**Product:** four-way pallet shuttle for dense racking

**Who and why**
- Warehouses that store pallets many deep and want one battery vehicle to serve every lane of a level.
- It runs under stored pallets, picks one up, carries it to a crossing and leaves at a right angle without turning.

**Goals**
- Payload 1,500 kg, on pallets 1,200 across the lane by 1,000 along it
- At least 1.3 m/s on both tracks; stops within 1 m at full load
- Picks up a pallet, or changes track, within 4 s
- 5 hours' mixed work per charge, at 48 V, from charging contacts below
- 200 a year

**The rack (fixed)**
- Pallets rest on ledges 240 mm above the lane rails, 1,100 mm apart.
- Needed: 10 mm clearance under a stored pallet, and 20 mm lift off the ledges.
- Rail centres: lanes 986 mm apart, aisles 940 mm. All rail tops are level.
- Lips 10 mm high on the inboard side guide the wheels.
- Lane rails have 60 mm gaps at crossings, where the lips stop.
- Data Matrix codes mark each crossing and pallet place.

**Limits**
- 1,150 mm along the lane, over everything
- 400 kg, hoisted into the rack
- Dry indoor use; no oil may drip on goods below

**Safety and rescue**
- A latching stop control at each end
- A dead shuttle is towed out with its pallet, by a 1 t hook at either end.
- Orders come by Wi-Fi; staff can also work it by hand at the vehicle.

**Cost**
- Works cost €9,000 or less

**Maker**
- A rack-equipment firm with a general fabrication and machine shop. Foundries, forges, moulders, extruders, gear cutters, heat treaters, platers and electronics houses are within reach.

**Design reasoning**

**What the rack leaves us**

1. **Loads.** I plan for a 320 kg vehicle. With its pallet it weighs (1,500 + 320) × 9.81 = 17.9 kN. The pallet alone puts 7.36 kN on each side.

2. **Height.** The top may stand at 230 mm. I set it at 226.5 when down and give it 40 mm of stroke. That leaves 13.5 mm under a stored pallet and lifts it 26.5 mm off the ledges.

**Two directions without turning**

3. **Two sets of wheels.** Swivelling wheels would need only one set, but the lips block a wheel that turns on the spot, and it would scrub its tyre under load. So lane wheels stay fixed in the chassis, and aisle wheels sit on two frames that go down. Raised, the aisle tyres hang 15.5 mm above the rails, 5.5 over the lips. Lowered, they lift the lane wheels 20 mm, 10 over the lips.

4. **Eight lane wheels, four aisle wheels.** With four lane wheels of 120 mm, each would drop 60 − √(60² − 30²) = 8 mm into a rail gap. Pairs 133 mm apart always keep one wheel of each corner on the rail. Each lane wheel carries 2.2 kN, and 4.5 while its neighbour is over a gap. The aisle wheels are 155 mm and carry 4.5 kN each.

**One pair of shafts lifts both pallet and vehicle**

5. **Cams and cranks.** Hydraulics would be compact: four cylinders of 24 mm bore at 100 bar. They would also bring a pump, hoses and oil above stored goods. Separate electric lifts for plates and frames would need more gear motors than the price invites. Instead, two shafts do both jobs in turn. Over the first 130° cams raise the plates; from there to 245° the cams dwell and cranks of 25 mm radius push the frames down. The price is that the aisle wheels work only with the plates up.

6. **Torque.**
   - Cams: 7.36 kN, and 0.18 for the plate, at 22 mm a radian on the steepest part make about 165 N m a shaft. With friction and an off-centre pallet I estimate 240, to be tested.
   - Cranks: 8.9 kN × 25 mm = 223 N m before friction.
   - Each 750 W motor gives 2.4 × 160 × 0.8 = 307 N m, through an 80:1 planetary reducer and a 19/38 spur pair.
   - A timing chain keeps both shafts in step.

7. **Holding.** The shafts stop 3° past bottom centre, where the load presses them against hardened pins. The motors don't hold the vehicle up.

8. **Guides.** Each plate stands on two chromed 50 mm posts in PTFE-lined bushes, which need no oil. A track roller in each post rides its cam. The frames are 15 mm wear plate; their ends, milled to 13, slide in greased bronze rails.

**One motor for both tracks**

9. **Travel drive.** A motor for each track would let the idle wheels rest, but costs a second servo, drive and gearbox. One 1,500 W motor and a 16:1 gearbox with two outputs meet the price aim better. Chains step the lane wheels up by 17/13, which nearly matches the wheel diameters: 1.54 m/s in the lane, 1.52 in the aisle. Telescopic jointed shafts follow the moving frames.

10. **Force.** At 2 % rolling resistance the vehicle needs 0.36 kN, or 28 N m at the gearbox. Starting at 0.3 m/s² needs 0.90 kN, or 71 N m. The motor gives 69 continuously and 207 at peak. The gearbox takes 250, and each jointed shaft 120 against its half of the peak, 104.

11. **Wheel bearings.** The wheel overhangs its bearings. The one next to an aisle wheel carries 4.46 × 42.5/26 = 7.3 kN. A 6205 ball bearing there would last only about 1,000 h at full load and speed, so it is a 22205 spherical roller bearing. All other places take 6205.

12. **Tyres.** Polyurethane is moulded on steel cores and wraps the rim's inner face, so the lips touch no steel.

**Chassis, skin and electrics**

13. **Plate, not castings.** At 200 a year, patterns for a chassis casting would weigh on each unit. Walls laser-cut from 6 and 12 mm S355, with tenons that locate them for welding, need no pattern. Bored seats hold ground bars during welding and keep the axles in line.

14. **Power.** A 48 V, 45 Ah battery holds 2.16 kWh, which allows 430 W on average over 5 hours. It lies under a hatch, with an 80 A fuse at its terminal.

15. **Stops.** Each stop control opens both channels of a safety relay. The drives brake at 1.6 m/s²: 1.54² / 3.2 = 0.74 m. Torque is cut after 1.2 s, and the brakes close.

16. **Rescue.** An eye plate lies under each end. In the same plate a socket takes 24 V from outside to open the brakes. Towing then needs 0.36 kN, or 1.4 with the travel brake shut.

17. **Cables.** All electrics sit on the chassis or shell, so no cable flexes in use. Leads to the shell hang in loops, so they can be plugged with the shell held above.

18. **Panel.** Acetal, 8 mm thick, keeps the aerials' axes 12.5 mm off the steel skirt.

**Making**
- Walls, floor, shell, covers, straps: laser-cut sheet and plate, bent where needed; the chassis is welded before its end walls are drilled.
- Axles, wheel cores, wheel housings, posts, pins, studs: turned, then milled or ground where they fit.
- Cams and spur gears: 16MnCr5, case-hardened.
- Lift shafts and cranks: 42CrMo4; the cranks are shrunk and keyed on.
- Tyres: moulded over primed cores.
- Bought: motors, gearboxes, jointed shafts, bearings, chains, most sprockets, battery, drives, sensors, screen, switchgear.

**Assembly and service**
1. Weld, drill and coat the chassis; fit grommets and conduits.
2. Fit lane axle cartridges, chain tensioners and lift gear motors.
3. Raise the complete lift shafts in from below; pin their inner housings.
4. Lower the travel gearbox with its cross shaft, then raise the jointed shafts.
5. Screw on the floor with its electrics. The gearbox sets the cross shaft's place; tighten its bearing units last.
6. Fit travel motor, tow eyes, chains and wall electrics.
7. Push on the frames, then rails, guards and wheels.
8. Fit bridges, posts, battery, shell and plates.

For service each plate lifts out on one eye bolt, which frees the shell's screws and the hoisting threads. The travel motor comes off with its gearbox in place: it needs 35 mm and has 38.

**Check against the brief**
- Payload 1,500 kg: the drives give 307 N m for an estimated 240, to be tested; the strength of plates, shafts and frames has to be worked out. Whether the pallet's outer bottom boards rest on the plates, 830 mm long under its 1,000, has to be checked.
- Speed: met, 1.52 m/s on the slower track against 1.3.
- Stop within 1 m: braking takes 0.74 m, which leaves relay and drives 0.17 s to respond; to be measured.
- 4 s: to be timed. At rated speed it takes 1.2 s to lift and 2.2 s for a full track change; creeping the last 10° adds to that.
- 5 hours: to be tested. Steady full-load travel takes about 0.6 kW, over the 0.43 allowed, so the buyer's mix of runs has to be worked out first. 48 V and charging contacts below: met.
- Clearance and lift: met, 13.5 and 26.5 mm against 10 and 20.
- Width between ledges: met, 1,053 mm of 1,100 over the side cover.
- Length: met, 1,025 mm of 1,150 over the two stop mushrooms.
- Mass: the drawn pieces come to about 355 kg, not 320, but under the 400; to be weighed. The loaded vehicle's weight above rises by 2 %. Hoisting: met, on four M10 eye bolts at about 0.9 kN each, of the 1.7 that DIN 580 allows at 45°.
- Rails and gaps: met, with treads 986 and 940 mm apart and paired lane wheels. Codes: the reader is made for 60 mm, but rides 20 higher in the aisle; its range has to cover both.
- Oil: missed in part. Guards cover most chains and gears, but the aisle chains, the outer ends of the wheel-pair chains and the frames' greased rails are open below. The guards must reach out under the chain ends and rails, and each frame must carry a tray under its own chain. Their room above the lips has to be worked out, and so has the tray's way past the guard as its frame goes down, for the two chains run only 4 mm apart.
- Stop at each end: met, by a 30 mm mushroom in each end skirt. A 17 mm button among the keys would be a smaller target. The panel is too thick for the mushroom's thread, so the front one sits in the steel skirt beside it.
- Towing: along the lane, 1.4 kN is well within a 1 t hook, but its way to the eye, 124 mm behind the skirt, has to be worked out. Missed along the aisle, for the sides have no eye. Each needs an eye plate like those under the ends, with the floor opened above it for the hook's tip, clear of the isolator's lead; the room for eye and hook over the lane rails has to be worked out. The brakes have no hand release, so opening them needs 24 V.
- Wi-Fi and hand control: radio, screen and six keys are drawn; the hand mode is still to be programmed. The aerials stand only 17 mm apart, so the second adds little.
- €9,000 at 200 a year: not costed; parts and shop hours have to be summed. The single travel motor, shared lift shafts and laser-cut chassis serve it.

Still a hazard: the plates close to 3.5 mm above the deck without a skirt, a pinch point. The deck screws' 2.2 mm heads would leave a folded skirt only 1.3 mm, so staff may come near only under hand control, which must shut out Wi-Fi orders and lower the plates only while a button is held, at 10 mm/s at most. The gap then takes 2.2 s to close from 25 mm to 3.5; whether that is slow enough has to be tested. In an aisle even an empty shuttle stands 286.5 mm high. The lane bearings next to the wheels are the shortest-lived wheel bearings: 3.16 kN on a 14 kN bearing at 245 rpm gives about 5,900 h, before chain pull.

To the buyer: the model that follows still lacks the added drip guards and trays, and the side eyes, and the slow lowering by hand is still to be programmed and tested. We won't release the shuttle for building until all three, and the open sums and tests above, are done.

design.py (build123d, millimetres) builds the pieces and their assembly, and ends with product, the parts list, where each made piece names the folder of its shop programs. Its other words: bodies: what moves as one, the first standing still; joins: how the copies of a body hold; joints: a tree, each at 0 in the pose drawn; stops: copies that meet at the end of a range; loops: pins that close a linkage; couples: gears, screws, belts and cables; followers: pushed along until they touch; rolls: how it runs on the floor; cables: drawn only; order: each copy with the way it comes from, and how far; show: about six seconds of the product at work; along: threaded on before the wire is fixed; carries: the load of its use; yearly: how many are made in a year; spec: the ratings, loads, sizes and flows of such a product; drives: what moves each axis; tools: tool points with their payload. Part 1 of 5:

FILE: design.py
"""Four-way pallet shuttle for 1,500 kg: eight lane wheels, four aisle wheels on two lifting frames, two pallet plates.

It stands on its lane wheels with the plates down. Two lift shafts run under the plates: in their first 130 degrees
their cams raise the plates, in the rest their eccentrics push the aisle wheels down. Each tyre wraps its wheel's inner
face, and the rails' lips, 10 high and inboard, guide it there. A key in the rear skirt switches the shuttle on and off.
A dead one is towed out with its pallet by the eye under either end; 24 V on the socket beside that eye opens the brakes.
For service each plate lifts out with its posts, on an eye bolt in its middle; that frees the screws of the shell and
the threads for the four eye bolts by which the shuttle is hoisted.
"""
import math
from collections import namedtuple

from build123d import *


# ---- Body ----
WIDTH, DEPTH = 1050, 970
SKIRT_Z, DECK_Z = 30, 210
SHELL_T, SHELL_R = 2, 2  # bend radius
SHELL_SEAM = 0.3  # the four corners are welded and ground flush; only their root gap is drawn
COVER_T = 3
BIG_ARCH_W, BIG_ARCH_Z = 190, 193
SIDE_ARCH_Y, SIDE_ARCH_W, SIDE_ARCH_Z, SIDE_ARCH_R = 320, 260, 151, 50
BIG_LINER_W, SIDE_LINER_W = 33, 46  # strips that line the arches
SIDE_LINER_END = 90  # its inner leg stops above the tyre
HATCH_W, HATCH_L, HATCH_Y = 332, 400, -137
HATCH_OPENING = (270, 372)
HATCH_SCREWS = [(s * 150, y) for s in (-1, 1) for y in (-180, 0, 180)]
COVER_W, COVER_H, COVER_Z = 192, 134, 110
COVER_OPENING = (164, 106)
COVER_SCREWS = [(a * 89, b * 60) for a in (-1, 1) for b in (-1, 1)]
WINDOW, WINDOW_YS = (50, 26), (-140, 245)  # over the pallet sensors, each with a pane glued under it
WINDOW_RIM, WINDOW_RIM_T = 5, 1
SIGHT_D, SIGHT_Y, PANE = 6, 24, (64, 62)  # a hole beside each window shows the sensor's lamp
PLATE_X = 262
PLATE_W, PLATE_L, PLATE_T, MAT_T = 185, 830, 12, 1
PLATE_Z = DECK_Z + 3.5  # clear of the deck screws
TROUGH_W, TROUGH_L, TROUGH_CORNER = 100, 790, 25  # openings under the plates, closed from below by the bridges
STOP_AT, FRONT_STOP_AT, STOP_LABEL_D, STOP_LABEL_T = (-50, 182), (-285, 182), 45, 0.5  # mushroom buttons on yellow discs, in the rear and front skirts
KEY_SWITCH_AT, KEY_SWITCH_L, KEY_SWITCH_NOTCH = (50, 182), 28, (2, 9.8)  # beside the rear one; the notch's width and reach

# ---- Panel: of plastic, so that the aerials lie 12.5 off the nearest metal ----
PANEL_LEFT, PANEL_RIGHT, PANEL_LOW, PANEL_HIGH, PANEL_T = -163, 176, 38, 199, 8
SCREEN_W, SCREEN_H, SCREEN_Z, SCREEN_R, SCREEN_BEVEL = 229, 119, 122, 2, 3
BUTTON_D, BUTTON_PITCH, BUTTON_X, BUTTON_Z, BUTTON_THREAD = 17, 19, -150, 144, 12
GREEN_BUTTONS = [(BUTTON_X + a * BUTTON_PITCH, BUTTON_Z - b * BUTTON_PITCH) for a, b in ((0, 0), (0, 1), (0, 2), (1, 2))]
AMBER_BUTTONS = [(BUTTON_X + BUTTON_PITCH, BUTTON_Z - b * BUTTON_PITCH) for b in (0, 1)]
BUTTONS = [*GREEN_BUTTONS, *AMBER_BUTTONS]
KEYS_X = BUTTON_X + BUTTON_PITCH / 2
USB_Z, USB_W, USB_H, USB_ROWS, USB_SCREW = 174, 13, 5.5, 11, -14
AERIAL_XS, AERIAL_Z, AERIAL_D, AERIAL_L = (141, 158), 52, 8, 142
SCREEN_SCREWS = [(a * 100, SCREEN_Z + b * 70) for a in (-1, 1) for b in (-1, 1)]
PANEL_SCREW = (-145, 52)
PANEL_INSERTS, INSERT_D, INSERT_L = [*SCREEN_SCREWS, (KEYS_X, USB_Z + USB_SCREW), PANEL_SCREW], 4, 4  # brass, M3, set hot from the back

# ---- Wheels: each piece has its origin in the wheel's face, with z pointing out ----
CHAIN_PITCH, CHAIN_ROLLER, CHAIN_H, TOOTH_W, SPROCKET_L = 12.7, 8.51, 11.8, 7.2, 28  # ISO 606 08B-1
LANE_D, LANE_CORE_D, LANE_DISC_D, LANE_PCD, LANE_CUP_D = 120, 112, 72, 58, 96
AISLE_D, AISLE_CORE_D, AISLE_DISC_D, AISLE_PCD, AISLE_CUP_D = 155, 143, 94, 82, 127
WHEEL_W, TYRE_CROWN = 40, 0.4
TYRE_CHEEK = 4  # over the whole inner face of the rim
CORE_W = WHEEL_W - TYRE_CHEEK
CHAIN_EASE = 0.15  # off the centre distance of two like sprockets
LANE_FACE, LANE_Z = 513, LANE_D / 2
LANE_INNER_Y = 247.5
LANE_OUTER_Y = LANE_INNER_Y + 10.5 * CHAIN_PITCH - CHAIN_EASE
AISLE_FACE, AISLE_Z = 490, 93
AISLE_X = (59.5 * CHAIN_PITCH - CHAIN_EASE) / 2
SQUARE, SQUARE_OUT, DISC_SUNK, DISC_T = 22, 3, 1.5, 6
DISC_SEAT = DISC_SUNK + DISC_T
HUB_FROM, HUB_TO, HUB_BORE, NUT_ROOM = 15, 23, 30, 47
NUT_D, NUT_T, NUT_SLOT, AXLE_THREAD_END = 45, 7, (5, 2), 16.5  # DIN 981 KM6 clamps the wheel on the axle's shoulder
BEARING_ID, BEARING_OD, BEARING_W = 25, 52, 15  # 6205-2RS C3 on a k6 journal in an M7 seat
AISLE_BEARING_W = 23  # a sealed 22205 next to each aisle wheel, which loads it with 7.3 kN
NOSE, FLANGE_FROM, FLANGE_TO, HOUSING_END = 25, 42, 50, 70
HOUSING_D, FLANGE_D, FLANGE_PCD = 62, 90, 76
SPROCKET_SEAT, SPROCKET_BORE = 76, 20
LANE_TEETH, CROSS_TEETH, AISLE_TEETH, TIMING_TEETH = 13, 17, 19, (15, 30)
LANE_HUB, CROSS_HUB, AISLE_HUB, TIMING_HUBS = 37, 52, 50, (45, 50)  # of those sprockets
TOOTH_TAPER = (5, 1.3)  # on the aisle and large timing sprockets, which are made here: stock hubs would meet a lane axle and a post

# ---- Chassis ----
WALL_T, BAY_T, FLOOR_T = 12, 6, 6
FLOOR_Z, WALL_TOP = SKIRT_Z + FLOOR_T, DECK_Z - SHELL_T
SIDE_X, SIDE_L, LOBE_R = LANE_FACE - FLANGE_TO - WALL_T, 896, 45  # inner face of the side plates
END_Y, WEB_Y, BAY_X = 322, 188, 124  # inner faces of end walls, rear webs and bay walls
FRONT_WEB_Y = 218  # leaves room to draw the travel motor off its gearbox
WEB_YS = {-1: -FRONT_WEB_Y - WALL_T / 2, 1: WEB_Y + WALL_T / 2}  # their middles
CROSS_WALL_YS = [*WEB_YS.values(), -END_Y - WALL_T / 2, END_Y + WALL_T / 2]
ARCHWAY = [(245, FLOOR_Z), (245, 116), (310, 116), (328, 134), (SIDE_X, 145)]  # room for shafts and chains
SIDE_TENON, BAY_TENON, TENON_PLAY = (176, 36), (90, 40), 0.3  # middle and height; they locate the cross walls for welding
CABLE_HOLE, CABLE_HOLE_D = (168, 166), 48  # in every cross wall
LEAD_HOLE, LEAD_HOLE_D = (-80, 187), 26  # one in the front wall, two in the rear wall
CONDUIT_D, CONDUIT_BORE, CONDUIT_THREAD = 25, 21.8, 16  # EN 60423 M25 x 1.5, screwed into the left side plate
CONDUITS = {"Long conduit": ((-97, 166), 240), "Short conduit": ((-75, 189), 90)}  # place, length: they carry the 48 V leads over the lane chain
POWER_HOLE, POWER_HOLE_D = (-97, 191), 22  # in the bay walls, for the flat lead from the fuse
SENSOR_HOLE, SENSOR_HOLE_D = (-350, 192), 14  # in the side plates, for the rail sensors' leads
BAY_WINDOWS = [((138, 160), 70, 78), ((-60, 110), 70, 100), ((-275, 110), 56, 100)]  # the first for cables, the others for air
BAY_WINDOW_R, TRIM_T, TRIM_LIP = 9, 1.5, 4  # an edge trim lines the first
FLOOR_WINDOW, FLOOR_WINDOW_YS = (170, 80), (-240, -130, -20)  # under the battery
VENT, VENTS_AT, VENT_PITCH, VENT_COUNT = (8, 120), (205, 75), 20, 6  # too narrow for a finger
DECK_SCREW_XS = (181, 345)
FLOOR_WING, WING_GAP = 165, 1  # the wings back the side skirts
GUARD_T, GUARD_DROP, GUARD_FROM, GUARD_TO = 2, 6, 145, 390  # under the chains and gears, against fingers and dripping oil
GUARD_Z = SKIRT_Z - GUARD_DROP - GUARD_T
GUARD_SCREWS = [(75, 305), (400, 155)]
UPSTAND_W, UPSTAND_H = 400, 134  # the guard's edge, bent up between the aisle chain and the electrics
TAB_Y, TAB_W, TAB_H, TAB_SCREW = (LANE_INNER_Y + LANE_OUTER_Y) / 2, 60, 23, 15  # the guards' ends, between the wheel housings
SPACER_D, CLINCH_M3, CLINCH_M5 = 7.1, 4.2, 6.4  # holes for self-clinching parts
END_FLOOR_XS, WEB_FLOOR_X, SIDE_FLOOR_YS = (-100, 100), 185, (-140, 140)
CHAIN_NOTCH = (100, 30)  # in the floor, under the timing chain's lower run
TOW_W, TOW_L, TOW_T, TOW_Y = 120, 66, 12, 349  # an eye plate under each end of the floor
TOW_EYE, TOW_EYE_D, TOW_SCREW_XS = (0, 12), 22, (-40, 0, 40)  # for a 1 t hook; a loaded shuttle asks 1.4 kN with its brake shut
RESCUE_AT, RESCUE_THREAD, RESCUE_TAIL = (-45, 17), 16, 13  # IEC 61076-2-101 M12 socket in that plate, mouth down

# ---- Lift ----
SHAFT_Z, SHAFT_D, SHAFT_END_D = 98, 30, 28
CRANK_R, CRANK_LEAD = 25, 65  # the pins wait this far before top centre
PLATE_STROKE, CAM_BASE_R, CAM_T = 40, 28, 20
CAM_RISE, LIFT_TURN, PAST_CENTRE = 2 * CRANK_LEAD, 180 + CRANK_LEAD, 3  # past bottom centre the load holds the shafts on their stops
CAM_ARCS, CAM_NOSE, CAM_OVERRUN = 4, 30, 10
PIN_Z = SHAFT_Z + CRANK_R * math.cos(math.radians(CRANK_LEAD))
ROLLER_ID, ROLLER_OD, ROLLER_W = 17, 40, 21  # NATR17 on the cranks
POST_ROLLER_ID, POST_ROLLER_OD, POST_ROLLER_W = 15, 35, 19  # NATR15 in the posts
ROLLER_Z = SHAFT_Z + CAM_BASE_R + POST_ROLLER_OD / 2
POST_Y, POST_D, POST_LOW, POST_SCREW = 290, 50, 132, 12
POCKET, POCKET_H = (43, POST_ROLLER_W + 0.4, 5.5), 30  # for the roller; the post stays round outside
POST_SEAT, POST_SEAT_DEPTH = (76, 30), 2  # two milled in line under each plate: they stand the posts square and their rollers parallel
POST_FLATS, POST_FLATS_H = POST_SEAT[1] - 0.06, POST_SEAT_DEPTH + 0.5
POST_L, POST_RUNNING_D = PLATE_Z + POST_SEAT_DEPTH - POST_LOW, POST_D - 0.07  # e7, so that the plate's weight takes it down
ROLLER_PIN_D, ROLLER_PIN_L, PIN_SCREW_Y = POST_ROLLER_ID - 0.01, 44, 16  # g6, as the track roller asks
PIN_UNDERSIDE = ROLLER_Z - POST_LOW - POST_ROLLER_ID / 2
BUSH_D, BUSH_L, BUSH_LIP = 55, 40, 2  # wrapped PTFE bush in an H7 seat
SLEEVE_D, SLEEVE_FLANGE_D, SLEEVE_FLANGE_T, SLEEVE_PCD = 62, 90, 6, 76
WIPER_D, WIPER_T = 58, 4
SLEEVE_L = WIPER_T + BUSH_L + BUSH_LIP
BRIDGE_W, BRIDGE_L, BRIDGE_T, BRIDGE_Z, BRIDGE_SCREW, EYE_Y = 104, 800, 10, 196, 42, 380
PLATE_SWITCH_Y, PLATE_SWITCH_GAP = -350, 2.5  # a proximity switch in each bridge sees its plate down
RIB_L, RIB_H, RIB_T, RIB_X, RIB_ROOM = 360, 30, 6, 20, 2  # two under each plate
SECTOR_T, SECTOR_R, SECTOR_HUB_R, SECTOR_FILLET = 40, 50, 27, 10  # the lift's end stop: its key bears the drive's peak with 340 MPa
SECTOR_Y = 2 - FRONT_WEB_Y + SECTOR_T / 2
STOP_PIN_D, STOP_PIN_L, STOP_PIN_R, STOP_PIN_ANGLE = 16, 45, 46, 145  # hardened, borne by both web and housing, and locked by a set screw
ECCENTRIC_Y, ECCENTRIC_T, ECCENTRIC_D, CRANK_NECK, CRANK_FILLET, SHRINK = 375, 25, 82, 26, 2, 0.04
SHAFT_HALF = ECCENTRIC_Y + ECCENTRIC_T
FRAME_Y, FRAME_T, FRAME_LOW, FRAME_HIGH = AISLE_FACE - FLANGE_TO, 15, 48, 153  # outer face
TONGUE_LOW, TONGUE_HIGH, TONGUE_T, TONGUE_W, EAR_W = 70, 185, 13, 13, 24  # its ends, milled on both faces
FRAME_MID = FRAME_Y - FRAME_T / 2
FRAME_WINDOW = ((148, 100), 100, 56)  # middle, length, height
SLOT_H, SLOT_L = ROLLER_OD + 0.4, 2 * CRANK_R + 2
RAIL_W, RAIL_H, RAIL_BACK, RAIL_LOW, RAIL_L = 32, 22, 10, 30, 174
RAIL_SCREW_ZS, RAIL_DOWEL_ZS, RAIL_DOWEL_L, NIPPLE_Z, GREASE_WAY = (48, 104, 160), (66, 190), 20, 120, 4
RAIL_SLOT, RAIL_END_PLAY = TONGUE_T + 0.2, 0.5
SHIM_T = 1.5  # chosen from 0.5 to 3 to suit the welded chassis
MODULE, PINION_TEETH, GEAR_TEETH, BACKLASH = 3, 19, 38, 0.2
GEAR_Y, GEAR_W, GEAR_HUB_L, GEAR_HUB_D, PINION_HUB_D, PINION_BORE = 207, 25, 12, 50, 44, 22
PINION_X = PLATE_X - MODULE * (PINION_TEETH + GEAR_TEETH) / 2
TIMING_Y = 249
REDUCER_RATIO, REDUCER_L, REDUCER_NOSE, REDUCER_PCD = 80, 130, 50, 68
UNIT_LEAN = 35  # of the bearing units from upright
DOWEL_D, UNIT_DOWEL_L, UNIT_DOWELS = 6, 24, [(-43.5, 15), (43.5, 15)]  # the housings on the webs are pinned, the units on the end walls follow
BOSS_D, BOSS_LIP_D, PIN_EAR_W, EAR_FILLET, EAR_HOLE = 74, 55, 26, 6, 15.5  # of those housings
PROXIMITY = (220, 130)

# ---- Travel drive ----
CROSS_Y, CROSS_Z, CROSS_D, CROSS_HALF = 75, 154, 25, SIDE_X - 3
GEARBOX_X, GEARBOX_W, GEARBOX_FRONT, GEARBOX_REAR, GEARBOX_DROP, GEARBOX_RATIO = 335, 76, 75, 42, 70, 16
GEARBOX_SCREWS = [(a * 30, y) for a in (-1, 1) for y in (-62, 30)]
MOTOR_SQUARE, MOTOR_SPIGOT, MOTOR_PCD, MOTOR_SHAFT, MOTOR_SHAFT_L = 80, 70, 90, 19, 35  # 80 mm servo flange
TRAVEL_MOTOR_L, LIFT_MOTOR_L = 180, 150
YOKE_L, YOKE_THROAT = 46, 15
ROD_L, ROD_BARE, ROD_SOCKET = 140, 100, 60  # the tubes end short of the lane axles and their chains, which only the rods pass
ROW_X = [LANE_FACE - SPROCKET_SEAT - depth for depth in (TOOTH_W / 2, SPROCKET_L + TOOTH_W / 2, 2 * SPROCKET_L - TOOTH_W / 2)]  # pair, front and rear chains
IDLER_TEETH, IDLER_BORE, IDLER_RACE, IDLER_W, IDLER_ROW = 13, 17, 24, 14, 8.5  # its teeth lie off its middle, so turned round it suits a second row
TENSIONER_D, TENON, TENON_H, BACK_OFF = 30, (24, 16), 8, 5  # a stud that slides in an upright slot
WASHER_D, WASHER_T = 28, 4  # DIN 6340, thick enough to span the slot
SHORT_TENSIONER, MIDDLE_TENSIONER = (SIDE_X - x - IDLER_ROW for x in ROW_X[:2])
LONG_TENSIONER = SIDE_X - ROW_X[2] - IDLER_W + IDLER_ROW

# ---- Electrics: length, width, height, screw pitch ----
BATTERY, BATTERY_Y = (245, 365, 144), -136
STRAP_W, STRAP_H, STRAP_SCREW, STRAP_SLOT = 40, 25, 16, 9  # pressed on the battery, then clamped in its slots
PAD_L, PAD_X = 60, 75  # rubber between strap and battery
STRAP_Z = FLOOR_Z + BATTERY[2] + MAT_T
ANGLE_L, ANGLE_LEG, ANGLE_SCREW = 120, 25, (40, 17)
DRIVE, DRIVE_XS, DRIVE_Y = (104, 50, 104, 116), (-80, 0, 80), 160
CONTACTOR, CONTACTOR_AT = (56, 50, 59, 68), (-330, -90)
CONVERTER, CONVERTER_AT = (90, 56, 34, 102), (-330, 20)
PRECHARGE, PRECHARGE_AT = (60, 36, 24, 72), (-283, -102)
FUSE, FUSE_Y, FUSE_PLUG_H = (28, 40, 22, 42), -42, 10  # on the battery, at its terminal
STRAP_YS = (FUSE_Y, *WINDOW_YS)  # the first two hold the battery, the last two carry the pallet sensors
ISOLATOR, ISOLATOR_Y = (48, 50, 36, 60), -15
RADIO, RADIO_AT = (76, 50, 26, 88), (70, 160)
RELAY, RELAY_AT = (96, 46, 40, 108), (100, 75)
RESISTOR, RESISTOR_AT = (150, 60, 30, 164), (-40, 90)
RANGER, RANGER_AT = (40, 32, 36, 52), (AISLE_X, 189)  # looks along the lane, between arch and tyre
PALLET_RANGER_AT = (-AISLE_X, 175)  # its beam is set 5 degrees up, to meet the next pallet
AISLE_RANGER_AT = (-375, 137)  # looks along the aisle, through the side plate and the side arch
PHOTOCELL, LENS_HOLE = (30, 20, 20, 42), 16
RAIL_SENSORS = [(s * (LANE_FACE - WHEEL_W / 2), -125) for s in (-1, 1)]  # over the lane rails
READER, READER_AT, READER_HOLE = (50, 40, 30, 62), (-330, 120), 24  # reads the code at each crossing and pallet place
CHARGER, CHARGER_Y, CHARGER_STUDS = (148, 40, 8, 132), 100, [(-40, 0), (40, 0)]
BOARD_L, BOARD_W, BOARD_T, BOARD_AT, STANDOFF = 160, 100, 1.6, (-100, 90), 8
BOARD_SCREWS = [(a * 75, b * 45) for a in (-1, 1) for b in (-1, 1)]
KEYPAD_L, KEYPAD_W, KEYPAD_Z, KEYPAD_BACK = 38, 74, 116, 15
BUTTON_PINS = [(-2.5, 0), (2.5, 0)]
SENSOR_ROW = ("left cam", "left rail", "front pallet", "rear pallet", "right rail", "rear range", "front range", "right cam")
LINK_ROW = ("supply", "bus", "battery", "keys", "screen", "radio", "relay")
LOWER_ROW = {"left range": -48, "front load": -32, "reader": -16, "rear load": 0, "thermostat": 32, "right range": 48, "left plate": 16, "right plate": 64}
BOARD_SOCKETS = {**{name: (16 * k - 56, 40) for k, name in enumerate(SENSOR_ROW)}, **{name: (20 * k - 60, 22) for k, name in enumerate(LINK_ROW)},
                 **{name: (x, -42) for name, x in LOWER_ROW.items()}}
KEYPAD_SOCKETS = {"keys": (KEYPAD_L / 2 - 2, -30)}
FOOT_T, SOCKET_H = 3, 7
SADDLE_W, SADDLE_T, FLAT_SADDLE, LOW_SADDLE, HIGH_SADDLE = 20, 1.5, 8, 20, 48  # window and wall of the wire saddles
BAY_SADDLES = {-1: [(-260, 177), (-140, 155), (-50, 177), (20, 155), (220, 150), (300, 150)], 1: [(-150, 193), (-50, 183), (220, 170)]}
FRONT_SADDLES, REAR_SADDLE = [(0, 193), (0, 115), (-130, 177)], (140, 134)
SIDE_SADDLE_YS = (-300, -185)  # they keep the rail sensors' leads inboard of the shell's liners
DECK_SADDLES = [*[(x, -425, 90) for x in (95, -30, -100, -185)], (-210, -466, 0), (180, -466, 0), (50, 385, 90), (-50, 385, 90)]  # x, y, heading

# ---- Standard sizes ----
THREAD_PITCH = {3: 0.5, 4: 0.7, 5: 0.8, 6: 1, 8: 1.25, 10: 1.5, 14: 2}
FINE_PITCH = {RESCUE_THREAD: 1.5, CONDUIT_D: 1.5, HUB_BORE: 1.5}
CLEARANCE = {3: 3.4, 4: 4.5, 5: 5.5, 6: 6.6, 8: 9, 10: 11}
KEYS = {**dict.fromkeys((19, 20, 22), (6, 6, 3.5, 2.8)), **dict.fromkeys((25, 28, 30), (8, 7, 4, 3.3))}  # DIN 6885: width, height, depth in shaft and hub
CIRCLIPS = {17: (16.2, 1, 3.8, 2.3), 20: (19, 1.2, 4, 2.6), 25: (23.9, 1.2, 4.4, 3)}  # DIN 471: groove, thickness, lug, back
Unit = namedtuple("Unit", "length width bolts hub middle bore seat inner short outer rim")
UCFL205 = Unit(130, 68, 99, 27, 16, 25, 52, 34.1, 14.3, 17, 33.7)
UCFL206 = Unit(148, 80, 117, 31, 18, 30, 62, 38.1, 15.9, 19, 39.7)
UCS206 = UCFL206._replace(hub=25, middle=16.5)  # the same insert with a cylindrical outer ring, in a housing from 25 plate
STOP_HOLE = 16.2  # IEC 60947-5-1, for the key switch too
PROXIMITY_HOLE, PROXIMITY_NOSE = 12.2, 32  # IEC 60947-5-2 M12
UNIT_FLANGE = 14  # held by M14 bolts; their 11 of thread in the wall strip at 100 kN, the bolt yields at 74
SPROCKET_TIPS = {13: 58.1, 15: 66.2, 17: 74.3, 19: 82.4, 30: 126.9}
LEAD_IN, PLAY = 0.5, 0.04
SIDES = (-1, 1)
UP, DOWN = (0, 0, 1), (0, 0, -1)
ON = (Align.CENTER, Align.CENTER, Align.MIN)
UNDER = (Align.CENTER, Align.CENTER, Align.MAX)
CUT = Mode.SUBTRACT


# ======== Sketches and holes that many pieces share ========
def polar(radius, angle):
    return Vector(radius * math.cos(math.radians(angle)), radius * math.sin(math.radians(angle)))


def circle_of(pcd, count, start=0, centre=(0, 0)):
    return [tuple(Vector(centre) + polar(pcd / 2, start + k * 360 / count))[:2] for k in range(count)]


def half_section(points):
    """The closed outline (radius, z) of a round piece."""
    with BuildSketch(Plane.XZ) as section:
        with BuildLine():
            Polyline(*points, close=True)
        make_face()
    return section.sketch


# kind: drill, counterbore, ream, bore, tap, blind tap or sunk (for a countersunk screw); points: the mouths; way: into the piece
Holes = namedtuple("Holes", "kind d points depth way", defaults=[DOWN])


def through(kind, d, points, thickness):
    return Holes(kind, d, [(x, y, thickness) for x, y in points], thickness)


def drill_depth(holes):
    """A blind thread is drilled three pitches deeper."""
    return holes.depth + 3 * THREAD_PITCH[holes.d]


def hole_shapes(*sets):
    shapes = []
    for holes in sets:
        r, deep = holes.d / 2, holes.depth
        wall = [(r, 0), (r, -deep)]
        if holes.kind == "blind tap":
            core = r - THREAD_PITCH[holes.d] / 2
            wall += [(core, -deep), (core, -drill_depth(holes))]
        elif holes.kind == "sunk":
            head, r = 1.12 * holes.d, CLEARANCE[holes.d] / 2
            wall = [(head, 0), (r, r - head), (r, -deep)]
        elif holes.kind == "bore":
            wall = [(r + LEAD_IN, 0), (r, -LEAD_IN), (r, -deep)]
        with BuildPart(mode=Mode.PRIVATE) as shape:
            revolve(half_section([(0, 0), *wall, (0, wall[-1][1])]), Axis.Z)
        shapes += [Plane(point, z_dir=-Vector(holes.way)) * shape.part for point in holes.points]
    return shapes


def hub_keyway(bore):
    width, _, _, depth = KEYS[bore]
    with BuildSketch() as keyway:
        Rectangle(bore / 2 + depth, width, align=(Align.MIN, Align.CENTER))
    return keyway.sketch


def shaft_keyway(d, z, length):
    """The floor of a keyway on the +x side of a shaft along z."""
    width, _, depth, _ = KEYS[d]
    with BuildSketch(Plane((d / 2 - depth, 0, z), (0, 0, 1), (1, 0, 0))) as floor:
        SlotOverall(length, width)
    return floor.sketch


def clip_groove(d, z, way):
    """A circlip's groove that starts at the held face z and runs on along way."""
    groove, thick = CIRCLIPS[d][:2]
    return [(d / 2, z), (groove / 2, z), (groove / 2, z + way * (thick + 0.1)), (d / 2, z + way * (thick + 0.1))]


def set_screw_hole(d, bore, outside, z, angle=90):
    return Holes("tap", d, [(*tuple(polar(outside, angle))[:2], z)], outside - bore / 2 + 1.5, tuple(polar(-1, angle)))


def screws_of(unit, at=(0, 0), upright=False):
    """The two screws in the foot of a bought unit."""
    return circle_of(unit[3], 2, 90 * upright, at)


# ======== Chains: centres are (along the wall, height), angles those of a tooth gap ========
# Each has an idler sprocket that is pushed down on its upper run; supports are idlers that carry that run from below.
Chain = namedtuple("Chain", "first teeth angle second other_teeth links idler supports lowest")
Leg = namedtuple("Leg", "start end run centre teeth normal wrap")  # a straight run and the wheel that it meets; run and wrap in pitches


def pitch_radius(teeth):
    return CHAIN_PITCH / 2 / math.sin(math.pi / teeth)


def chain_legs(chain):
    """Clockwise from the first sprocket. A wheel outside the loop counts its teeth negative."""
    first, second = (chain.first, chain.teeth), (chain.second, chain.other_teeth)
    upper = sorted([(chain.idler, -IDLER_TEETH), *[(centre, IDLER_TEETH) for centre in chain.supports]])
    wheels = [first, *upper, second] if first < second else [first, second, *upper]
    pairs = list(zip(wheels, wheels[1:] + wheels[:1]))
    normals = [math.degrees(math.atan2(b[1] - a[1], b[0] - a[0]) + math.acos((pitch_radius(m) - pitch_radius(n)) / math.dist(a, b)))
               for (a, m), (b, n) in pairs]
    legs = []
    for ((a, m), (b, n)), normal, onward in zip(pairs, normals, normals[1:] + normals[:1]):
        start, end = Vector(a) + polar(pitch_radius(m), normal), Vector(b) + polar(pitch_radius(n), normal)
        turn = (math.copysign(1, n) * (normal - onward) + 90) % 360 - 90
        legs.append(Leg(start, end, (end - start).length / CHAIN_PITCH, b, n, normal, turn * abs(n) / 360))
    return legs


def tensioned(first, teeth, angle, second, other_teeth, links, slot_foot, supports=()):
    """A new chain: its idler stands as far up its slot as the links ask. The rest of the slot takes up wear."""
    chain = Chain(first, teeth, angle, second, other_teeth, links, slot_foot, supports, slot_foot[1])
    while sum(leg.run + leg.wrap for leg in chain_legs(chain)) > links:
        chain = chain._replace(idler=(slot_foot[0], round(chain.idler[1] + 0.1, 1)))
    return chain


def chain_pins(chain):
    """Every pin of the chain, and for each wheel's centre the angle of a gap."""
    legs, pins, gaps = chain_legs(chain), [], {}
    s = (legs[0].normal - chain.angle) * chain.teeth / 360 % 1
    for leg in legs:
        while s < leg.run:
            pins.append(leg.start + (leg.end - leg.start) * (s / leg.run))
            s += 1
        s -= leg.run
        gaps[leg.centre] = leg.normal - s * 360 / leg.teeth + 180 * (leg.teeth < 0)
        while s < leg.wrap:
            pins.append(Vector(leg.centre) + polar(pitch_radius(leg.teeth), leg.normal - s * 360 / leg.teeth))
            s += 1
        s -= leg.wrap
    return pins[:chain.links], gaps


def gap_of(chain, centre):
    return chain_pins(chain)[1][centre]


def upright(chain):
    """The turn of the chain's second wheel that has the axle's square most nearly upright."""
    gap = gap_of(chain, chain.second)
    return min((gap + k * 360 / chain.other_teeth for k in range(chain.other_teeth)), key=lambda angle: abs((angle + 45) % 90 - 45))


def tensioner_slots(chain, way=1):
    """Where the tenons of its studs stand; way is -1 for a wall that is drawn from the other side."""
    (x, z), length, width = chain.idler, TENON[0] + TENON_PLAY, TENON[1] + TENON_PLAY
    with BuildSketch() as slots:
        with Locations((way * x, (chain.lowest + z + BACK_OFF) / 2)):
            SlotOverall(z + BACK_OFF - chain.lowest + length, width, rotation=90)
        for centre in chain.supports:
            with Locations(centre):
                SlotOverall(length, width, rotation=90)
    return slots.sketch


KEY_ANGLE = {-1: 270 - CRANK_LEAD, 1: 270 + CRANK_LEAD}  # the lift shafts' keys lie opposite the crank pins
PINION_ANGLE = {s: 90 - s * (90 - KEY_ANGLE[-1] * GEAR_TEETH / PINION_TEETH + 180 / PINION_TEETH) for s in SIDES}
LANE_CHAINS = {e: tensioned((CROSS_Y, CROSS_Z), CROSS_TEETH, 90, (e * LANE_INNER_Y, LANE_Z), LANE_TEETH, links, slot_foot)
               for e, links, slot_foot in ((-1, 68, (-140, 104)), (1, 46, (157, 130)))}
PAIR_CHAINS = {e: tensioned(c.second, LANE_TEETH, upright(c), (e * LANE_OUTER_Y, LANE_Z), LANE_TEETH, 34, (e * TAB_Y, 88))
               for e, c in LANE_CHAINS.items()}
AISLE_CHAIN = tensioned((AISLE_X, AISLE_Z), AISLE_TEETH, 90, (-AISLE_X, AISLE_Z), AISLE_TEETH, 140, (0, 96), ((-64, 108), (64, 108)))
TIMING_CHAIN = tensioned((PLATE_X, SHAFT_Z), TIMING_TEETH[1], KEY_ANGLE[1], (-PINION_X, SHAFT_Z), TIMING_TEETH[0], 92, (-70, 101))
LANE_YS = [e * y for e in SIDES for y in (LANE_INNER_Y, LANE_OUTER_Y)]
UNIT_BOLTS = circle_of(UCFL206.bolts, 2, 90 - UNIT_LEAN, (PLATE_X, SHAFT_Z))
UNIT_PINS = [tuple(Vector(PLATE_X, SHAFT_Z) + Vector(point).rotate(Axis.Z, 90 - UNIT_LEAN))[:2] for point in UNIT_DOWELS]
STOP_PIN = tuple(Vector(PLATE_X, SHAFT_Z) + polar(STOP_PIN_R, STOP_PIN_ANGLE))[:2]


def mirrored(points):
    return [(s * x, y) for s in SIDES for x, y in points]


def edge_taps(d, xs, z, depth):
    """Threads in the upper or lower edge of a wall."""
    return Holes("blind tap", d, [(x, z, WALL_T / 2) for x in xs], depth, (0, 1 if z == FLOOR_Z else -1, 0))


# ======== Chassis: flat pieces, drawn as (along, height) ========
def side_plate_outline():
    with BuildSketch() as outline:
        with Locations((0, FLOOR_Z)):
            RectangleRounded(SIDE_L, WALL_TOP - FLOOR_Z, 4, align=(Align.CENTER, Align.MIN))
        with Locations(*mirrored([((LANE_INNER_Y + LANE_OUTER_Y) / 2, LANE_Z)])):
            SlotCenterToCenter(LANE_OUTER_Y - LANE_INNER_Y, 2 * LOBE_R)
        with Locations(*[(y, SIDE_TENON[0]) for y in CROSS_WALL_YS]):
            Rectangle(WALL_T + TENON_PLAY, SIDE_TENON[1] + TENON_PLAY, mode=CUT)
        for chain in (*LANE_CHAINS.values(), *PAIR_CHAINS.values()):
            add(tensioner_slots(chain), mode=CUT)
        with Locations(AISLE_RANGER_AT):
            Circle(LENS_HOLE / 2, mode=CUT)
        with Locations(SENSOR_HOLE):
            Circle(SENSOR_HOLE_D / 2, mode=CUT)
    return outline.sketch


SIDE_PLATE_HOLES = [
    through("bore", HOUSING_D, [(y, LANE_Z) for y in LANE_YS], WALL_T),
    through("tap", 6, [p for y in LANE_YS for p in circle_of(FLANGE_PCD, 4, 45, (y, LANE_Z))], WALL_T),
    through("drill", CLEARANCE[6], mirrored([(FRAME_MID, z) for z in RAIL_SCREW_ZS]), WALL_T),
    through("tap", 14, circle_of(UCFL205.bolts, 2, 0, (CROSS_Y, CROSS_Z)), WALL_T),
    through("ream", DOWEL_D, mirrored([(FRAME_MID, z) for z in RAIL_DOWEL_ZS]), WALL_T),
    through("tap", 6, mirrored([(FRAME_MID, NIPPLE_Z)]), WALL_T),
    through("drill", CLEARANCE[5], mirrored([(TAB_Y, GUARD_Z + TAB_SCREW)]), WALL_T),
    through("tap", 4, screws_of(ISOLATOR, (ISOLATOR_Y, COVER_Z)) + screws_of(RANGER, AISLE_RANGER_AT, True), WALL_T),
    through("tap", CONDUIT_D, [at for at, _ in CONDUITS.values()], WALL_T),
    edge_taps(6, SIDE_FLOOR_YS, FLOOR_Z, 12),
]
BACK_LEAD_INS = Holes("bore", HOUSING_D, [(y, LANE_Z, 0) for y in LANE_YS], 2 * LEAD_IN, UP)  # the left plate takes its housings from this side


def make_side_plate():
    with BuildPart() as plate:
        extrude(side_plate_outline(), WALL_T)
        add(hole_shapes(*SIDE_PLATE_HOLES, BACK_LEAD_INS), mode=CUT)
    return plate.part


def wing_outline(start, seat):
    """A cross wall from x = start to the side plate, notched for the bridge down to the height seat."""
    notch = BRIDGE_W / 2 + 0.5
    with BuildSketch() as outline:
        with BuildLine():
            Polyline((start, FLOOR_Z), *ARCHWAY, (SIDE_X, WALL_TOP), (PLATE_X + notch, WALL_TOP), (PLATE_X + notch, seat),
                     (PLATE_X - notch, seat), (PLATE_X - notch, WALL_TOP), (start, WALL_TOP), close=True)
        make_face()
        fillet([v for v in outline.vertices() if (v.X, v.Y) in ARCHWAY[1:4]], 8)
        with Locations((SIDE_X, SIDE_TENON[0])):
            Rectangle(WALL_T, SIDE_TENON[1], align=(Align.MIN, Align.CENTER))
        with Locations(CABLE_HOLE):
            Circle(CABLE_HOLE_D / 2, mode=CUT)
    return outline.sketch


def front_wall_outline():
    """Both end walls are drawn as seen from outside."""
    with BuildSketch() as outline:
        add(wing_outline(0, BRIDGE_Z))
        mirror(about=Plane.YZ)
        with Locations(LEAD_HOLE):
            Circle(LEAD_HOLE_D / 2, mode=CUT)
    return outline.sketch


def rear_wall_outline():
    with BuildSketch() as outline:
        add(front_wall_outline())
        add(tensioner_slots(TIMING_CHAIN, -1), mode=CUT)
        with Locations((-LEAD_HOLE[0], LEAD_HOLE[1])):
            Circle(LEAD_HOLE_D / 2, mode=CUT)
    return outline.sketch


END_WALL_HOLES = [
    through("tap", 14, mirrored(UNIT_BOLTS), WALL_T),
    through("tap", 4, screws_of(RANGER, RANGER_AT) + screws_of(RANGER, PALLET_RANGER_AT), WALL_T),
    edge_taps(6, [s * PLATE_X + k * BRIDGE_SCREW for s in SIDES for k in SIDES], BRIDGE_Z, 12),
    edge_taps(4, [s * x for s in SIDES for x in DECK_SCREW_XS], WALL_TOP, 10),
    edge_taps(6, END_FLOOR_XS, FLOOR_Z, 12),
    edge_taps(6, TOW_SCREW_XS, FLOOR_Z, 14),
]
FRONT_WALL_HOLES = END_WALL_HOLES + [
    through("drill", PROXIMITY_HOLE, mirrored([PROXIMITY]), WALL_T),
    through("tap", 4, screws_of(RADIO, RADIO_AT) + screws_of(RELAY, RELAY_AT), WALL_T),
    through("tap", 3, [(BOARD_AT[0] + x, BOARD_AT[1] + z) for x, z in BOARD_SCREWS], WALL_T),
]
REAR_WALL_HOLES = END_WALL_HOLES + [through("tap", 4, screws_of(RESISTOR, RESISTOR_AT), WALL_T)]


def make_end_wall(outline, holes):
    with BuildPart() as wall:
        extrude(outline, WALL_T)
        add(hole_shapes(*holes), mode=CUT)
    return wall.part


def make_front_wall():
    return make_end_wall(front_wall_outline(), FRONT_WALL_HOLES)


def make_rear_wall():
    return make_end_wall(rear_wall_outline(), REAR_WALL_HOLES)


def web_outline():
    """The bridge lies on the end walls alone, and clears the webs."""
    with BuildSketch() as outline:
        add(wing_outline(BAY_X + BAY_T, BRIDGE_Z - 1))
        with Locations((BAY_X, BAY_TENON[0])):
            Rectangle(BAY_T, BAY_TENON[1], align=(Align.MIN, Align.CENTER))
    return outline.sketch


WEB_HOLES = [
    through("drill", CLEARANCE[6], circle_of(REDUCER_PCD, 4, 45, (PINION_X, SHAFT_Z)), WALL_T),
    through("bore", REDUCER_NOSE, [(PINION_X, SHAFT_Z)], WALL_T),
    through("ream", DOWEL_D, UNIT_PINS, WALL_T),
    through("ream", STOP_PIN_D, [STOP_PIN], WALL_T),
    through("tap", 14, UNIT_BOLTS, WALL_T),
    edge_taps(4, DECK_SCREW_XS, WALL_TOP, 10),
    edge_taps(6, [WEB_FLOOR_X], FLOOR_Z, 12),
]


def make_web():
    with BuildPart() as web:
        extrude(web_outline(), WALL_T)
        add(hole_shapes(*WEB_HOLES), mode=CUT)
    return web.part


def bay_wall_outline():
    chain_y = TIMING_Y + TOOTH_W / 2
    with BuildSketch() as outline:
        with Locations((0, FLOOR_Z)):
            Rectangle(2 * END_Y, WALL_TOP - FLOOR_Z, align=(Align.CENTER, Align.MIN))
        with Locations((CROSS_Y, WALL_TOP)):
            SlotCenterToCenter(2 * (WALL_TOP - CROSS_Z), CROSS_D + 8, rotation=90, mode=CUT)  # the cross shaft drops in here
        with Locations((chain_y, FLOOR_Z)):
            RectangleRounded(30, 82, 6, mode=CUT)  # for the timing chain's lower run
        with Locations((chain_y, 127)):
            RectangleRounded(30, 70, 6, mode=CUT)  # for its upper run
        with Locations(*[(y, BAY_TENON[0]) for y in WEB_YS.values()]):
            Rectangle(WALL_T + TENON_PLAY, BAY_TENON[1] + TENON_PLAY, mode=CUT)
        for middle, length, height in BAY_WINDOWS:
            with Locations(middle):
                RectangleRounded(length, height, BAY_WINDOW_R, mode=CUT)
        with Locations(POWER_HOLE):
            Circle(POWER_HOLE_D / 2, mode=CUT)
    return outline.sketch


BAY_WALL_HOLES = [through("tap", 5, [(y, STRAP_Z + STRAP_SCREW) for y in STRAP_YS], BAY_T)]


def make_bay_wall():
    with BuildPart() as wall:
        extrude(bay_wall_outline(), BAY_T)
        add(hole_shapes(*BAY_WALL_HOLES), mode=CUT)
    return wall.part


def floor_outline():
    with BuildSketch() as outline:
        Rectangle(2 * (BAY_X + BAY_T), 2 * (END_Y + WALL_T))
        with Locations((0, (WEB_Y - FRONT_WEB_Y) / 2)):
            Rectangle(2 * (WEB_FLOOR_X + 25), FRONT_WEB_Y + WEB_Y + 2 * WALL_T)
        Rectangle(WIDTH - 2 * (SHELL_T + WING_GAP), 2 * FLOOR_WING)
        fillet(outline.vertices(), 5)
        with Locations(*[(0, y) for y in FLOOR_WINDOW_YS]):
            RectangleRounded(*FLOOR_WINDOW, 15, mode=CUT)
        with GridLocations(2 * VENTS_AT[0], 2 * VENTS_AT[1], 2, 2), GridLocations(VENT_PITCH, 0, VENT_COUNT, 1):
            SlotOverall(VENT[1], VENT[0], rotation=90, mode=CUT)
        with Locations(*RAIL_SENSORS, *[(x, CHARGER_Y) for x, _ in CHARGER_STUDS]):
            Circle(LENS_HOLE / 2, mode=CUT)
        with Locations(READER_AT):
            Circle(READER_HOLE / 2, mode=CUT)
        with Locations((BAY_X + BAY_T, TIMING_Y + TOOTH_W / 2)):
            RectangleRounded(2 * CHAIN_NOTCH[0], CHAIN_NOTCH[1], 5, mode=CUT)
    return outline.sketch


ANGLE_Y = BATTERY_Y + BATTERY[1] / 2
FLOOR_SCREWS = ([(x, e * (END_Y + WALL_T / 2)) for e in SIDES for x in END_FLOOR_XS]
                + mirrored([(WEB_FLOOR_X, y) for y in WEB_YS.values()])
                + mirrored([(SIDE_X + WALL_T / 2, y) for y in SIDE_FLOOR_YS]))
GUARD_SPACERS = [(e * x, e * y) for e in SIDES for x, y in mirrored(GUARD_SCREWS)]
GEARBOX_FEET = [(GEARBOX_X + x, CROSS_Y + y) for x, y in GEARBOX_SCREWS]
FLOOR_UNITS = [*[(DRIVE, (x, DRIVE_Y)) for x in DRIVE_XS], (CONTACTOR, CONTACTOR_AT), (PRECHARGE, PRECHARGE_AT), (CONVERTER, CONVERTER_AT),
               (READER, READER_AT)]
FLOOR_HOLES = [
    Holes("sunk", 6, [(x, y, 0) for x, y in FLOOR_SCREWS + GEARBOX_FEET], FLOOR_T, UP),
    Holes("tap", 4, [(x, y, 0) for unit, at in FLOOR_UNITS for x, y in screws_of(unit, at, True)]
          + [(x, y, 0) for at in RAIL_SENSORS for x, y in screws_of(PHOTOCELL, at)]
          + [(x, y, 0) for x, y in screws_of(CHARGER, (0, CHARGER_Y))], FLOOR_T, UP),
    Holes("tap", 5, [(s * ANGLE_SCREW[0], ANGLE_Y + ANGLE_SCREW[1], 0) for s in SIDES], FLOOR_T, UP),
    Holes("drill", SPACER_D, [(x, y, 0) for x, y in GUARD_SPACERS], FLOOR_T, UP),
    Holes("drill", CLEARANCE[6], [(x, e * (END_Y + WALL_T / 2), 0) for e in SIDES for x in TOW_SCREW_XS], FLOOR_T, UP),
]


def make_floor():
    with BuildPart() as floor:
        extrude(floor_outline(), FLOOR_T)
        add(hole_shapes(*FLOOR_HOLES), mode=CUT)
    return floor.part


def tow_eye_outline():
    with BuildSketch() as outline:
        RectangleRounded(TOW_W, TOW_L, 8)
        with Locations(TOW_EYE):
            Circle(TOW_EYE_D / 2, mode=CUT)
    return outline.sketch


TOW_SCREWS = [(x, END_Y + WALL_T / 2 - TOW_Y) for x in TOW_SCREW_XS]  # through the floor into the end wall
TOW_EYE_HOLES = [Holes("sunk", 6, [(x, y, 0) for x, y in TOW_SCREWS], TOW_T, UP), through("tap", RESCUE_THREAD, [RESCUE_AT], TOW_T)]


def make_tow_eye():
    with BuildPart() as eye:
        extrude(tow_eye_outline(), TOW_T)
        add(hole_shapes(*TOW_EYE_HOLES), mode=CUT)
    return eye.part


def channel_section(width, height, thickness):
    """A U bent from sheet with an inner radius of one thickness: its back on y = 0, its legs up."""
    with BuildSketch() as section:
        RectangleRounded(width, 2 * height, 2 * thickness, align=(Align.CENTER, Align.MIN))
        with Locations((0, thickness)):
            RectangleRounded(width - 2 * thickness, 2 * height, thickness, align=(Align.CENTER, Align.MIN), mode=CUT)
        Rectangle(width, height, align=(Align.CENTER, Align.MIN), mode=Mode.INTERSECT)
    return section.sketch


def guard_outline():
    """The pan without its two tabs and its upstand."""
    with BuildSketch() as outline:
        with Locations((0, GUARD_FROM)):
            RectangleRounded(2 * (SIDE_X - 3 * GUARD_T), GUARD_TO - GUARD_FROM, 5, align=(Align.CENTER, Align.MIN))
        with Locations(*mirrored(GUARD_SCREWS)):
            Circle(CLEARANCE[6] / 2, mode=CUT)
        with Locations((0, TOW_Y)):
            RectangleRounded(TOW_W + 2 * GUARD_T, TOW_L + 2 * GUARD_T, 10, mode=CUT)
    return outline.sketch


def make_guard():
    with BuildPart() as guard:
        extrude(Plane.XZ.offset(-TAB_Y) * channel_section(2 * SIDE_X, TAB_H, GUARD_T), TAB_W / 2, both=True)
        Box(2 * (SIDE_X - 3 * GUARD_T), 2 * GUARD_TO, GUARD_T, align=ON, mode=CUT)
        extrude(Plane.YZ * channel_section(2 * (GUARD_TO + 2 * GUARD_T), UPSTAND_H, GUARD_T), UPSTAND_W / 2, both=True)
        with Locations((0, GUARD_TO, 0)):
            Box(UPSTAND_W, DEPTH, UPSTAND_H, align=(Align.CENTER, Align.MAX, Align.MIN), mode=CUT)
        extrude(guard_outline(), GUARD_T)
        with Locations((0, TAB_Y, TAB_SCREW)):
            Cylinder(CLINCH_M5 / 2, 2 * SIDE_X, rotation=(0, 90, 0), mode=CUT)
    return guard.part


# ======== Shell and covers ========
BEND_OUT = SHELL_R + SHELL_T

def deck_outline():
    with BuildSketch() as trough:
        Rectangle(TROUGH_W, TROUGH_L)
        chamfer(trough.vertices(), TROUGH_CORNER)
    with BuildSketch() as outline:
        Rectangle(WIDTH - 2 * BEND_OUT, DEPTH - 2 * BEND_OUT)
        with Locations(*mirrored([(PLATE_X, 0)])):
            add(trough.sketch, mode=CUT)
        with Locations((0, HATCH_Y)):
            RectangleRounded(*HATCH_OPENING, 5, mode=CUT)
            with Locations(*HATCH_SCREWS):
                Circle(CLINCH_M3 / 2, mode=CUT)
        with Locations((0, WINDOW_YS[1])):
            RectangleRounded(*WINDOW, 2, mode=CUT)
            with Locations((0, SIGHT_Y)):
                Circle(SIGHT_D / 2, mode=CUT)
        with Locations(*DECK_SCREWS):
            Circle(CLEARANCE[5] / 2, mode=CUT)
    return outline.sketch


DECK_SCREWS = mirrored([(x, y) for x in DECK_SCREW_XS for y in CROSS_WALL_YS])


def skirt_outline(face):
    """A skirt seen from outside, up to where its bend begins: front, rear, left or right."""
    end, top = face in ("front", "rear"), DECK_Z - BEND_OUT
    with BuildSketch() as outline:
        with Locations((0, SKIRT_Z)):
            Rectangle((WIDTH if end else DEPTH) - 2 * BEND_OUT, top - SKIRT_Z, align=(Align.CENTER, Align.MIN))
            Rectangle(WIDTH if end else DEPTH - 2 * (SHELL_T + SHELL_SEAM), top - 0.5 - SKIRT_Z, align=(Align.CENTER, Align.MIN))
        if end:
            with Locations(*mirrored([(AISLE_X, 0)])):
                SlotOverall(2 * BIG_ARCH_Z, BIG_ARCH_W, rotation=90, mode=CUT)
        else:
            with Locations(*mirrored([(SIDE_ARCH_Y, 0)])):
                RectangleRounded(SIDE_ARCH_W, 2 * SIDE_ARCH_Z, SIDE_ARCH_R, mode=CUT)
        if face == "front":
            with Locations((0, SCREEN_Z)):
                RectangleRounded(SCREEN_W + 2, SCREEN_H + 2, SCREEN_R, mode=CUT)
            with Locations((KEYS_X, 141)):
                RectangleRounded(39, 94, 3, mode=CUT)  # behind the buttons and ports
            with Locations(FRONT_STOP_AT):
                Circle(STOP_HOLE / 2, mode=CUT)
            with Locations(*SCREEN_SCREWS, PANEL_SCREW):
                Circle(CLEARANCE[3] / 2, mode=CUT)
            with Locations(*[(x, AERIAL_Z) for x in AERIAL_XS]):
                Circle(CLEARANCE[6] / 2, mode=CUT)
        elif face == "rear":
            with Locations(STOP_AT, KEY_SWITCH_AT):
                Circle(STOP_HOLE / 2, mode=CUT)
            with Locations(KEY_SWITCH_AT):
                Rectangle(*KEY_SWITCH_NOTCH, align=(Align.CENTER, Align.MIN), mode=CUT)
        elif face == "left":
            with Locations((0, COVER_Z)):
                RectangleRounded(*COVER_OPENING, 5, mode=CUT)
                with Locations(*COVER_SCREWS):
                    Circle(CLINCH_M3 / 2, mode=CUT)
    return outline.sketch


SKIRTS = {"front": Plane((0, -DEPTH / 2, 0), (1, 0, 0), (0, -1, 0)), "rear": Plane((0, DEPTH / 2, 0), (-1, 0, 0), (0, 1, 0)),
          "left": Plane((-WIDTH / 2, 0, 0), (0, -1, 0), (-1, 0, 0)), "right": Plane((WIDTH / 2, 0, 0), (0, 1, 0), (1, 0, 0))}


def bend_length(face):
    return (WIDTH if face in ("front", "rear") else DEPTH) - 2 * BEND_OUT


def make_shell():
    with BuildPart() as shell:
        extrude(Plane.XY.offset(WALL_TOP) * deck_outline(), SHELL_T)
        for face, plane in SKIRTS.items():
            extrude(plane * skirt_outline(face), -SHELL_T)
            with BuildSketch(Plane(plane.from_local_coords((0, DECK_Z - BEND_OUT, -BEND_OUT)), plane.z_dir, -plane.x_dir)):
                Circle(BEND_OUT)
                Circle(SHELL_R, mode=CUT)
                Rectangle(BEND_OUT, BEND_OUT, align=Align.MIN, mode=Mode.INTERSECT)
            extrude(amount=bend_length(face) / 2, both=True)
    return shell.part


def make_big_liner():
    """Welded behind the edge of a big arch; z = 0 is its middle."""
    with BuildPart() as liner:
        with BuildSketch():
            SlotOverall(2 * (BIG_ARCH_Z + SHELL_T), BIG_ARCH_W + 2 * SHELL_T, rotation=90)
            SlotOverall(2 * BIG_ARCH_Z, BIG_ARCH_W, rotation=90, mode=CUT)
            with Locations((0, SKIRT_Z)):
                Rectangle(WIDTH, DECK_Z, align=(Align.CENTER, Align.MIN), mode=Mode.INTERSECT)
        extrude(amount=BIG_LINER_W / 2, both=True)
    return liner.part


def make_side_liner():
    """Its long leg, on +x, stands at the shell's corner."""
    with BuildPart() as liner:
        with BuildSketch():
            RectangleRounded(SIDE_ARCH_W + 2 * SHELL_T, 2 * (SIDE_ARCH_Z + SHELL_T), SIDE_ARCH_R + SHELL_T)
            RectangleRounded(SIDE_ARCH_W, 2 * SIDE_ARCH_Z, SIDE_ARCH_R, mode=CUT)
            for end, side in ((SKIRT_Z, Align.MIN), (SIDE_LINER_END, Align.MAX)):
                with Locations((0, end)):
                    Rectangle(SIDE_ARCH_W, 2 * DECK_Z, align=(side, Align.MAX), mode=CUT)
        extrude(amount=SIDE_LINER_W / 2, both=True)
    return liner.part


def hatch_outline():
    with BuildSketch() as outline:
        RectangleRounded(HATCH_W, HATCH_L, 2)
        with Locations((0, WINDOW_YS[0] - HATCH_Y)):
            RectangleRounded(*WINDOW, 2, mode=CUT)
            with Locations((0, -SIGHT_Y)):
                Circle(SIGHT_D / 2, mode=CUT)
    return outline.sketch


HATCH_HOLES = [through("sunk", 3, HATCH_SCREWS, COVER_T)]


def make_hatch():
    with BuildPart() as hatch:
        extrude(hatch_outline(), COVER_T)
        add(hole_shapes(*HATCH_HOLES), mode=CUT)
    return hatch.part


def side_cover_outline():
    with BuildSketch() as outline:
        RectangleRounded(COVER_W, COVER_H, 2)
    return outline.sketch


SIDE_COVER_HOLES = [through("sunk", 3, COVER_SCREWS, COVER_T)]


def make_side_cover():
    with BuildPart() as cover:
        extrude(side_cover_outline(), COVER_T)
        add(hole_shapes(*SIDE_COVER_HOLES), mode=CUT)
    return cover.part


def window_outline():
    with BuildSketch() as outline:
        RectangleRounded(*PANE, 3)
    return outline.sketch


def make_window():
    with BuildPart() as pane:
        extrude(window_outline(), COVER_T)
    return pane.part


def window_frame_outline():
    with BuildSketch() as outline:
        RectangleRounded(WINDOW[0] + 2 * WINDOW_RIM, WINDOW[1] + 2 * WINDOW_RIM, 2)
        RectangleRounded(*WINDOW, 2, mode=CUT)
    return outline.sketch


def make_window_frame():
    with BuildPart() as rim:
        extrude(window_frame_outline(), WINDOW_RIM_T)
    return rim.part


def screen_opening():
    with BuildSketch() as opening, Locations((0, SCREEN_Z)):
        RectangleRounded(SCREEN_W, SCREEN_H, SCREEN_R)
    return opening.sketch


def panel_outline():
    with BuildSketch() as outline:
        with Locations((PANEL_LEFT, PANEL_LOW)):
            RectangleRounded(PANEL_RIGHT - PANEL_LEFT, PANEL_HIGH - PANEL_LOW, 1, align=Align.MIN)
        add(screen_opening(), mode=CUT)
        with Locations(*BUTTONS):
            Circle((BUTTON_THREAD + 0.3) / 2, mode=CUT)
        with Locations(*[(x, AERIAL_Z) for x in AERIAL_XS]):
            Circle(CLEARANCE[6] / 2, mode=CUT)
    return outline.sketch


def port_openings():
    with BuildSketch() as openings, Locations((KEYS_X, USB_Z)), GridLocations(BUTTON_PITCH, USB_ROWS, 2, 2):
        RectangleRounded(USB_W + 1, USB_H + 1, 1.8)  # round corners
    return openings.sketch


PANEL_HOLES = [Holes("counterbore", INSERT_D, [(x, z, 0) for x, z in PANEL_INSERTS], INSERT_L + 1.5, UP)]


def make_panel():
    with BuildPart() as panel:
        extrude(panel_outline(), PANEL_T)
        chamfer(panel.faces().sort_by(Axis.Z)[-1].inner_wires().sort_by(SortBy.LENGTH)[-1].edges(), SCREEN_BEVEL)
        extrude(port_openings(), PANEL_T, mode=CUT)
        add(hole_shapes(*PANEL_HOLES), mode=CUT)
    return panel.part


# ======== Wheels ========
def wheel_core_profile(outside, disc, cup):
    r, pocket, bore, c = outside / 2, disc / 2 + 0.2, HUB_BORE / 2, LEAD_IN
    return [(r, 0), (pocket, 0), (pocket, -DISC_SEAT), (NUT_ROOM / 2, -DISC_SEAT), (NUT_ROOM / 2, -HUB_FROM), (bore, -HUB_FROM),
            (bore, c - HUB_TO), (bore + c, -HUB_TO), (cup / 2, -HUB_TO), (cup / 2, c - CORE_W), (cup / 2 + c, -CORE_W),
            (r - 1, -CORE_W), (r, 1 - CORE_W)]


def wheel_core_holes(pcd):
    return [Holes("blind tap", 4, [(x, y, -DISC_SEAT) for x, y in circle_of(pcd, 6)], 10)]


LANE_CORE, AISLE_CORE = wheel_core_profile(LANE_CORE_D, LANE_DISC_D, LANE_CUP_D), wheel_core_profile(AISLE_CORE_D, AISLE_DISC_D, AISLE_CUP_D)


def make_wheel_core(profile, pcd):
    with BuildPart() as core:
        revolve(half_section(profile), Axis.Z)
        add(hole_shapes(*wheel_core_holes(pcd)), mode=CUT)
    return core.part


def make_lane_wheel():
    return make_wheel_core(LANE_CORE, LANE_PCD)


def make_aisle_wheel():
    return make_wheel_core(AISLE_CORE, AISLE_PCD)


def make_tyre(outside, core, cup):
    """Tread and cheek are one moulding, so a rail's lip meets neither steel nor the edge of the bond."""
    r, edge, inside = outside / 2, outside / 2 - TYRE_CROWN, cup / 2 + LEAD_IN
    with BuildPart() as tyre:
        revolve(half_section([(core / 2, 0), (edge - 1, 0), (edge, -1), (r, -WHEEL_W / 2), (edge, 1 - WHEEL_W), (edge - 1, -WHEEL_W),
                              (inside + 0.5, -WHEEL_W), (inside, -CORE_W), (core / 2 - 1, -CORE_W), (core / 2, 1 - CORE_W)]), Axis.Z)
    return tyre.part


def make_lane_tyre():
    return make_tyre(LANE_D, LANE_CORE_D, LANE_CUP_D)


def make_aisle_tyre():
    return make_tyre(AISLE_D, AISLE_CORE_D, AISLE_CUP_D)


DISC_SQUARE, DISC_COUNTERBORE = SQUARE + 0.05, (7.5, 4)
LANE_DISC_HOLES = [through("sunk", 4, circle_of(LANE_PCD, 6), DISC_T)]
AISLE_DISC_HOLES = [through("drill", CLEARANCE[4], circle_of(AISLE_PCD, 6), DISC_T),
                    Holes("counterbore", DISC_COUNTERBORE[0], [(x, y, DISC_T) for x, y in circle_of(AISLE_PCD, 6)], DISC_COUNTERBORE[1])]


def make_disc(d, holes):
    """Takes the torque from the axle's square to the wheel."""
    with BuildPart() as disc:
        with BuildSketch():
            Circle(d / 2)
            Rectangle(DISC_SQUARE, DISC_SQUARE, mode=CUT)
        extrude(amount=DISC_T)
        add(hole_shapes(*holes), mode=CUT)
    return disc.part


def make_lane_disc():
    return make_disc(LANE_DISC_D, LANE_DISC_HOLES)


def make_aisle_disc():
    return make_disc(AISLE_DISC_D, AISLE_DISC_HOLES)
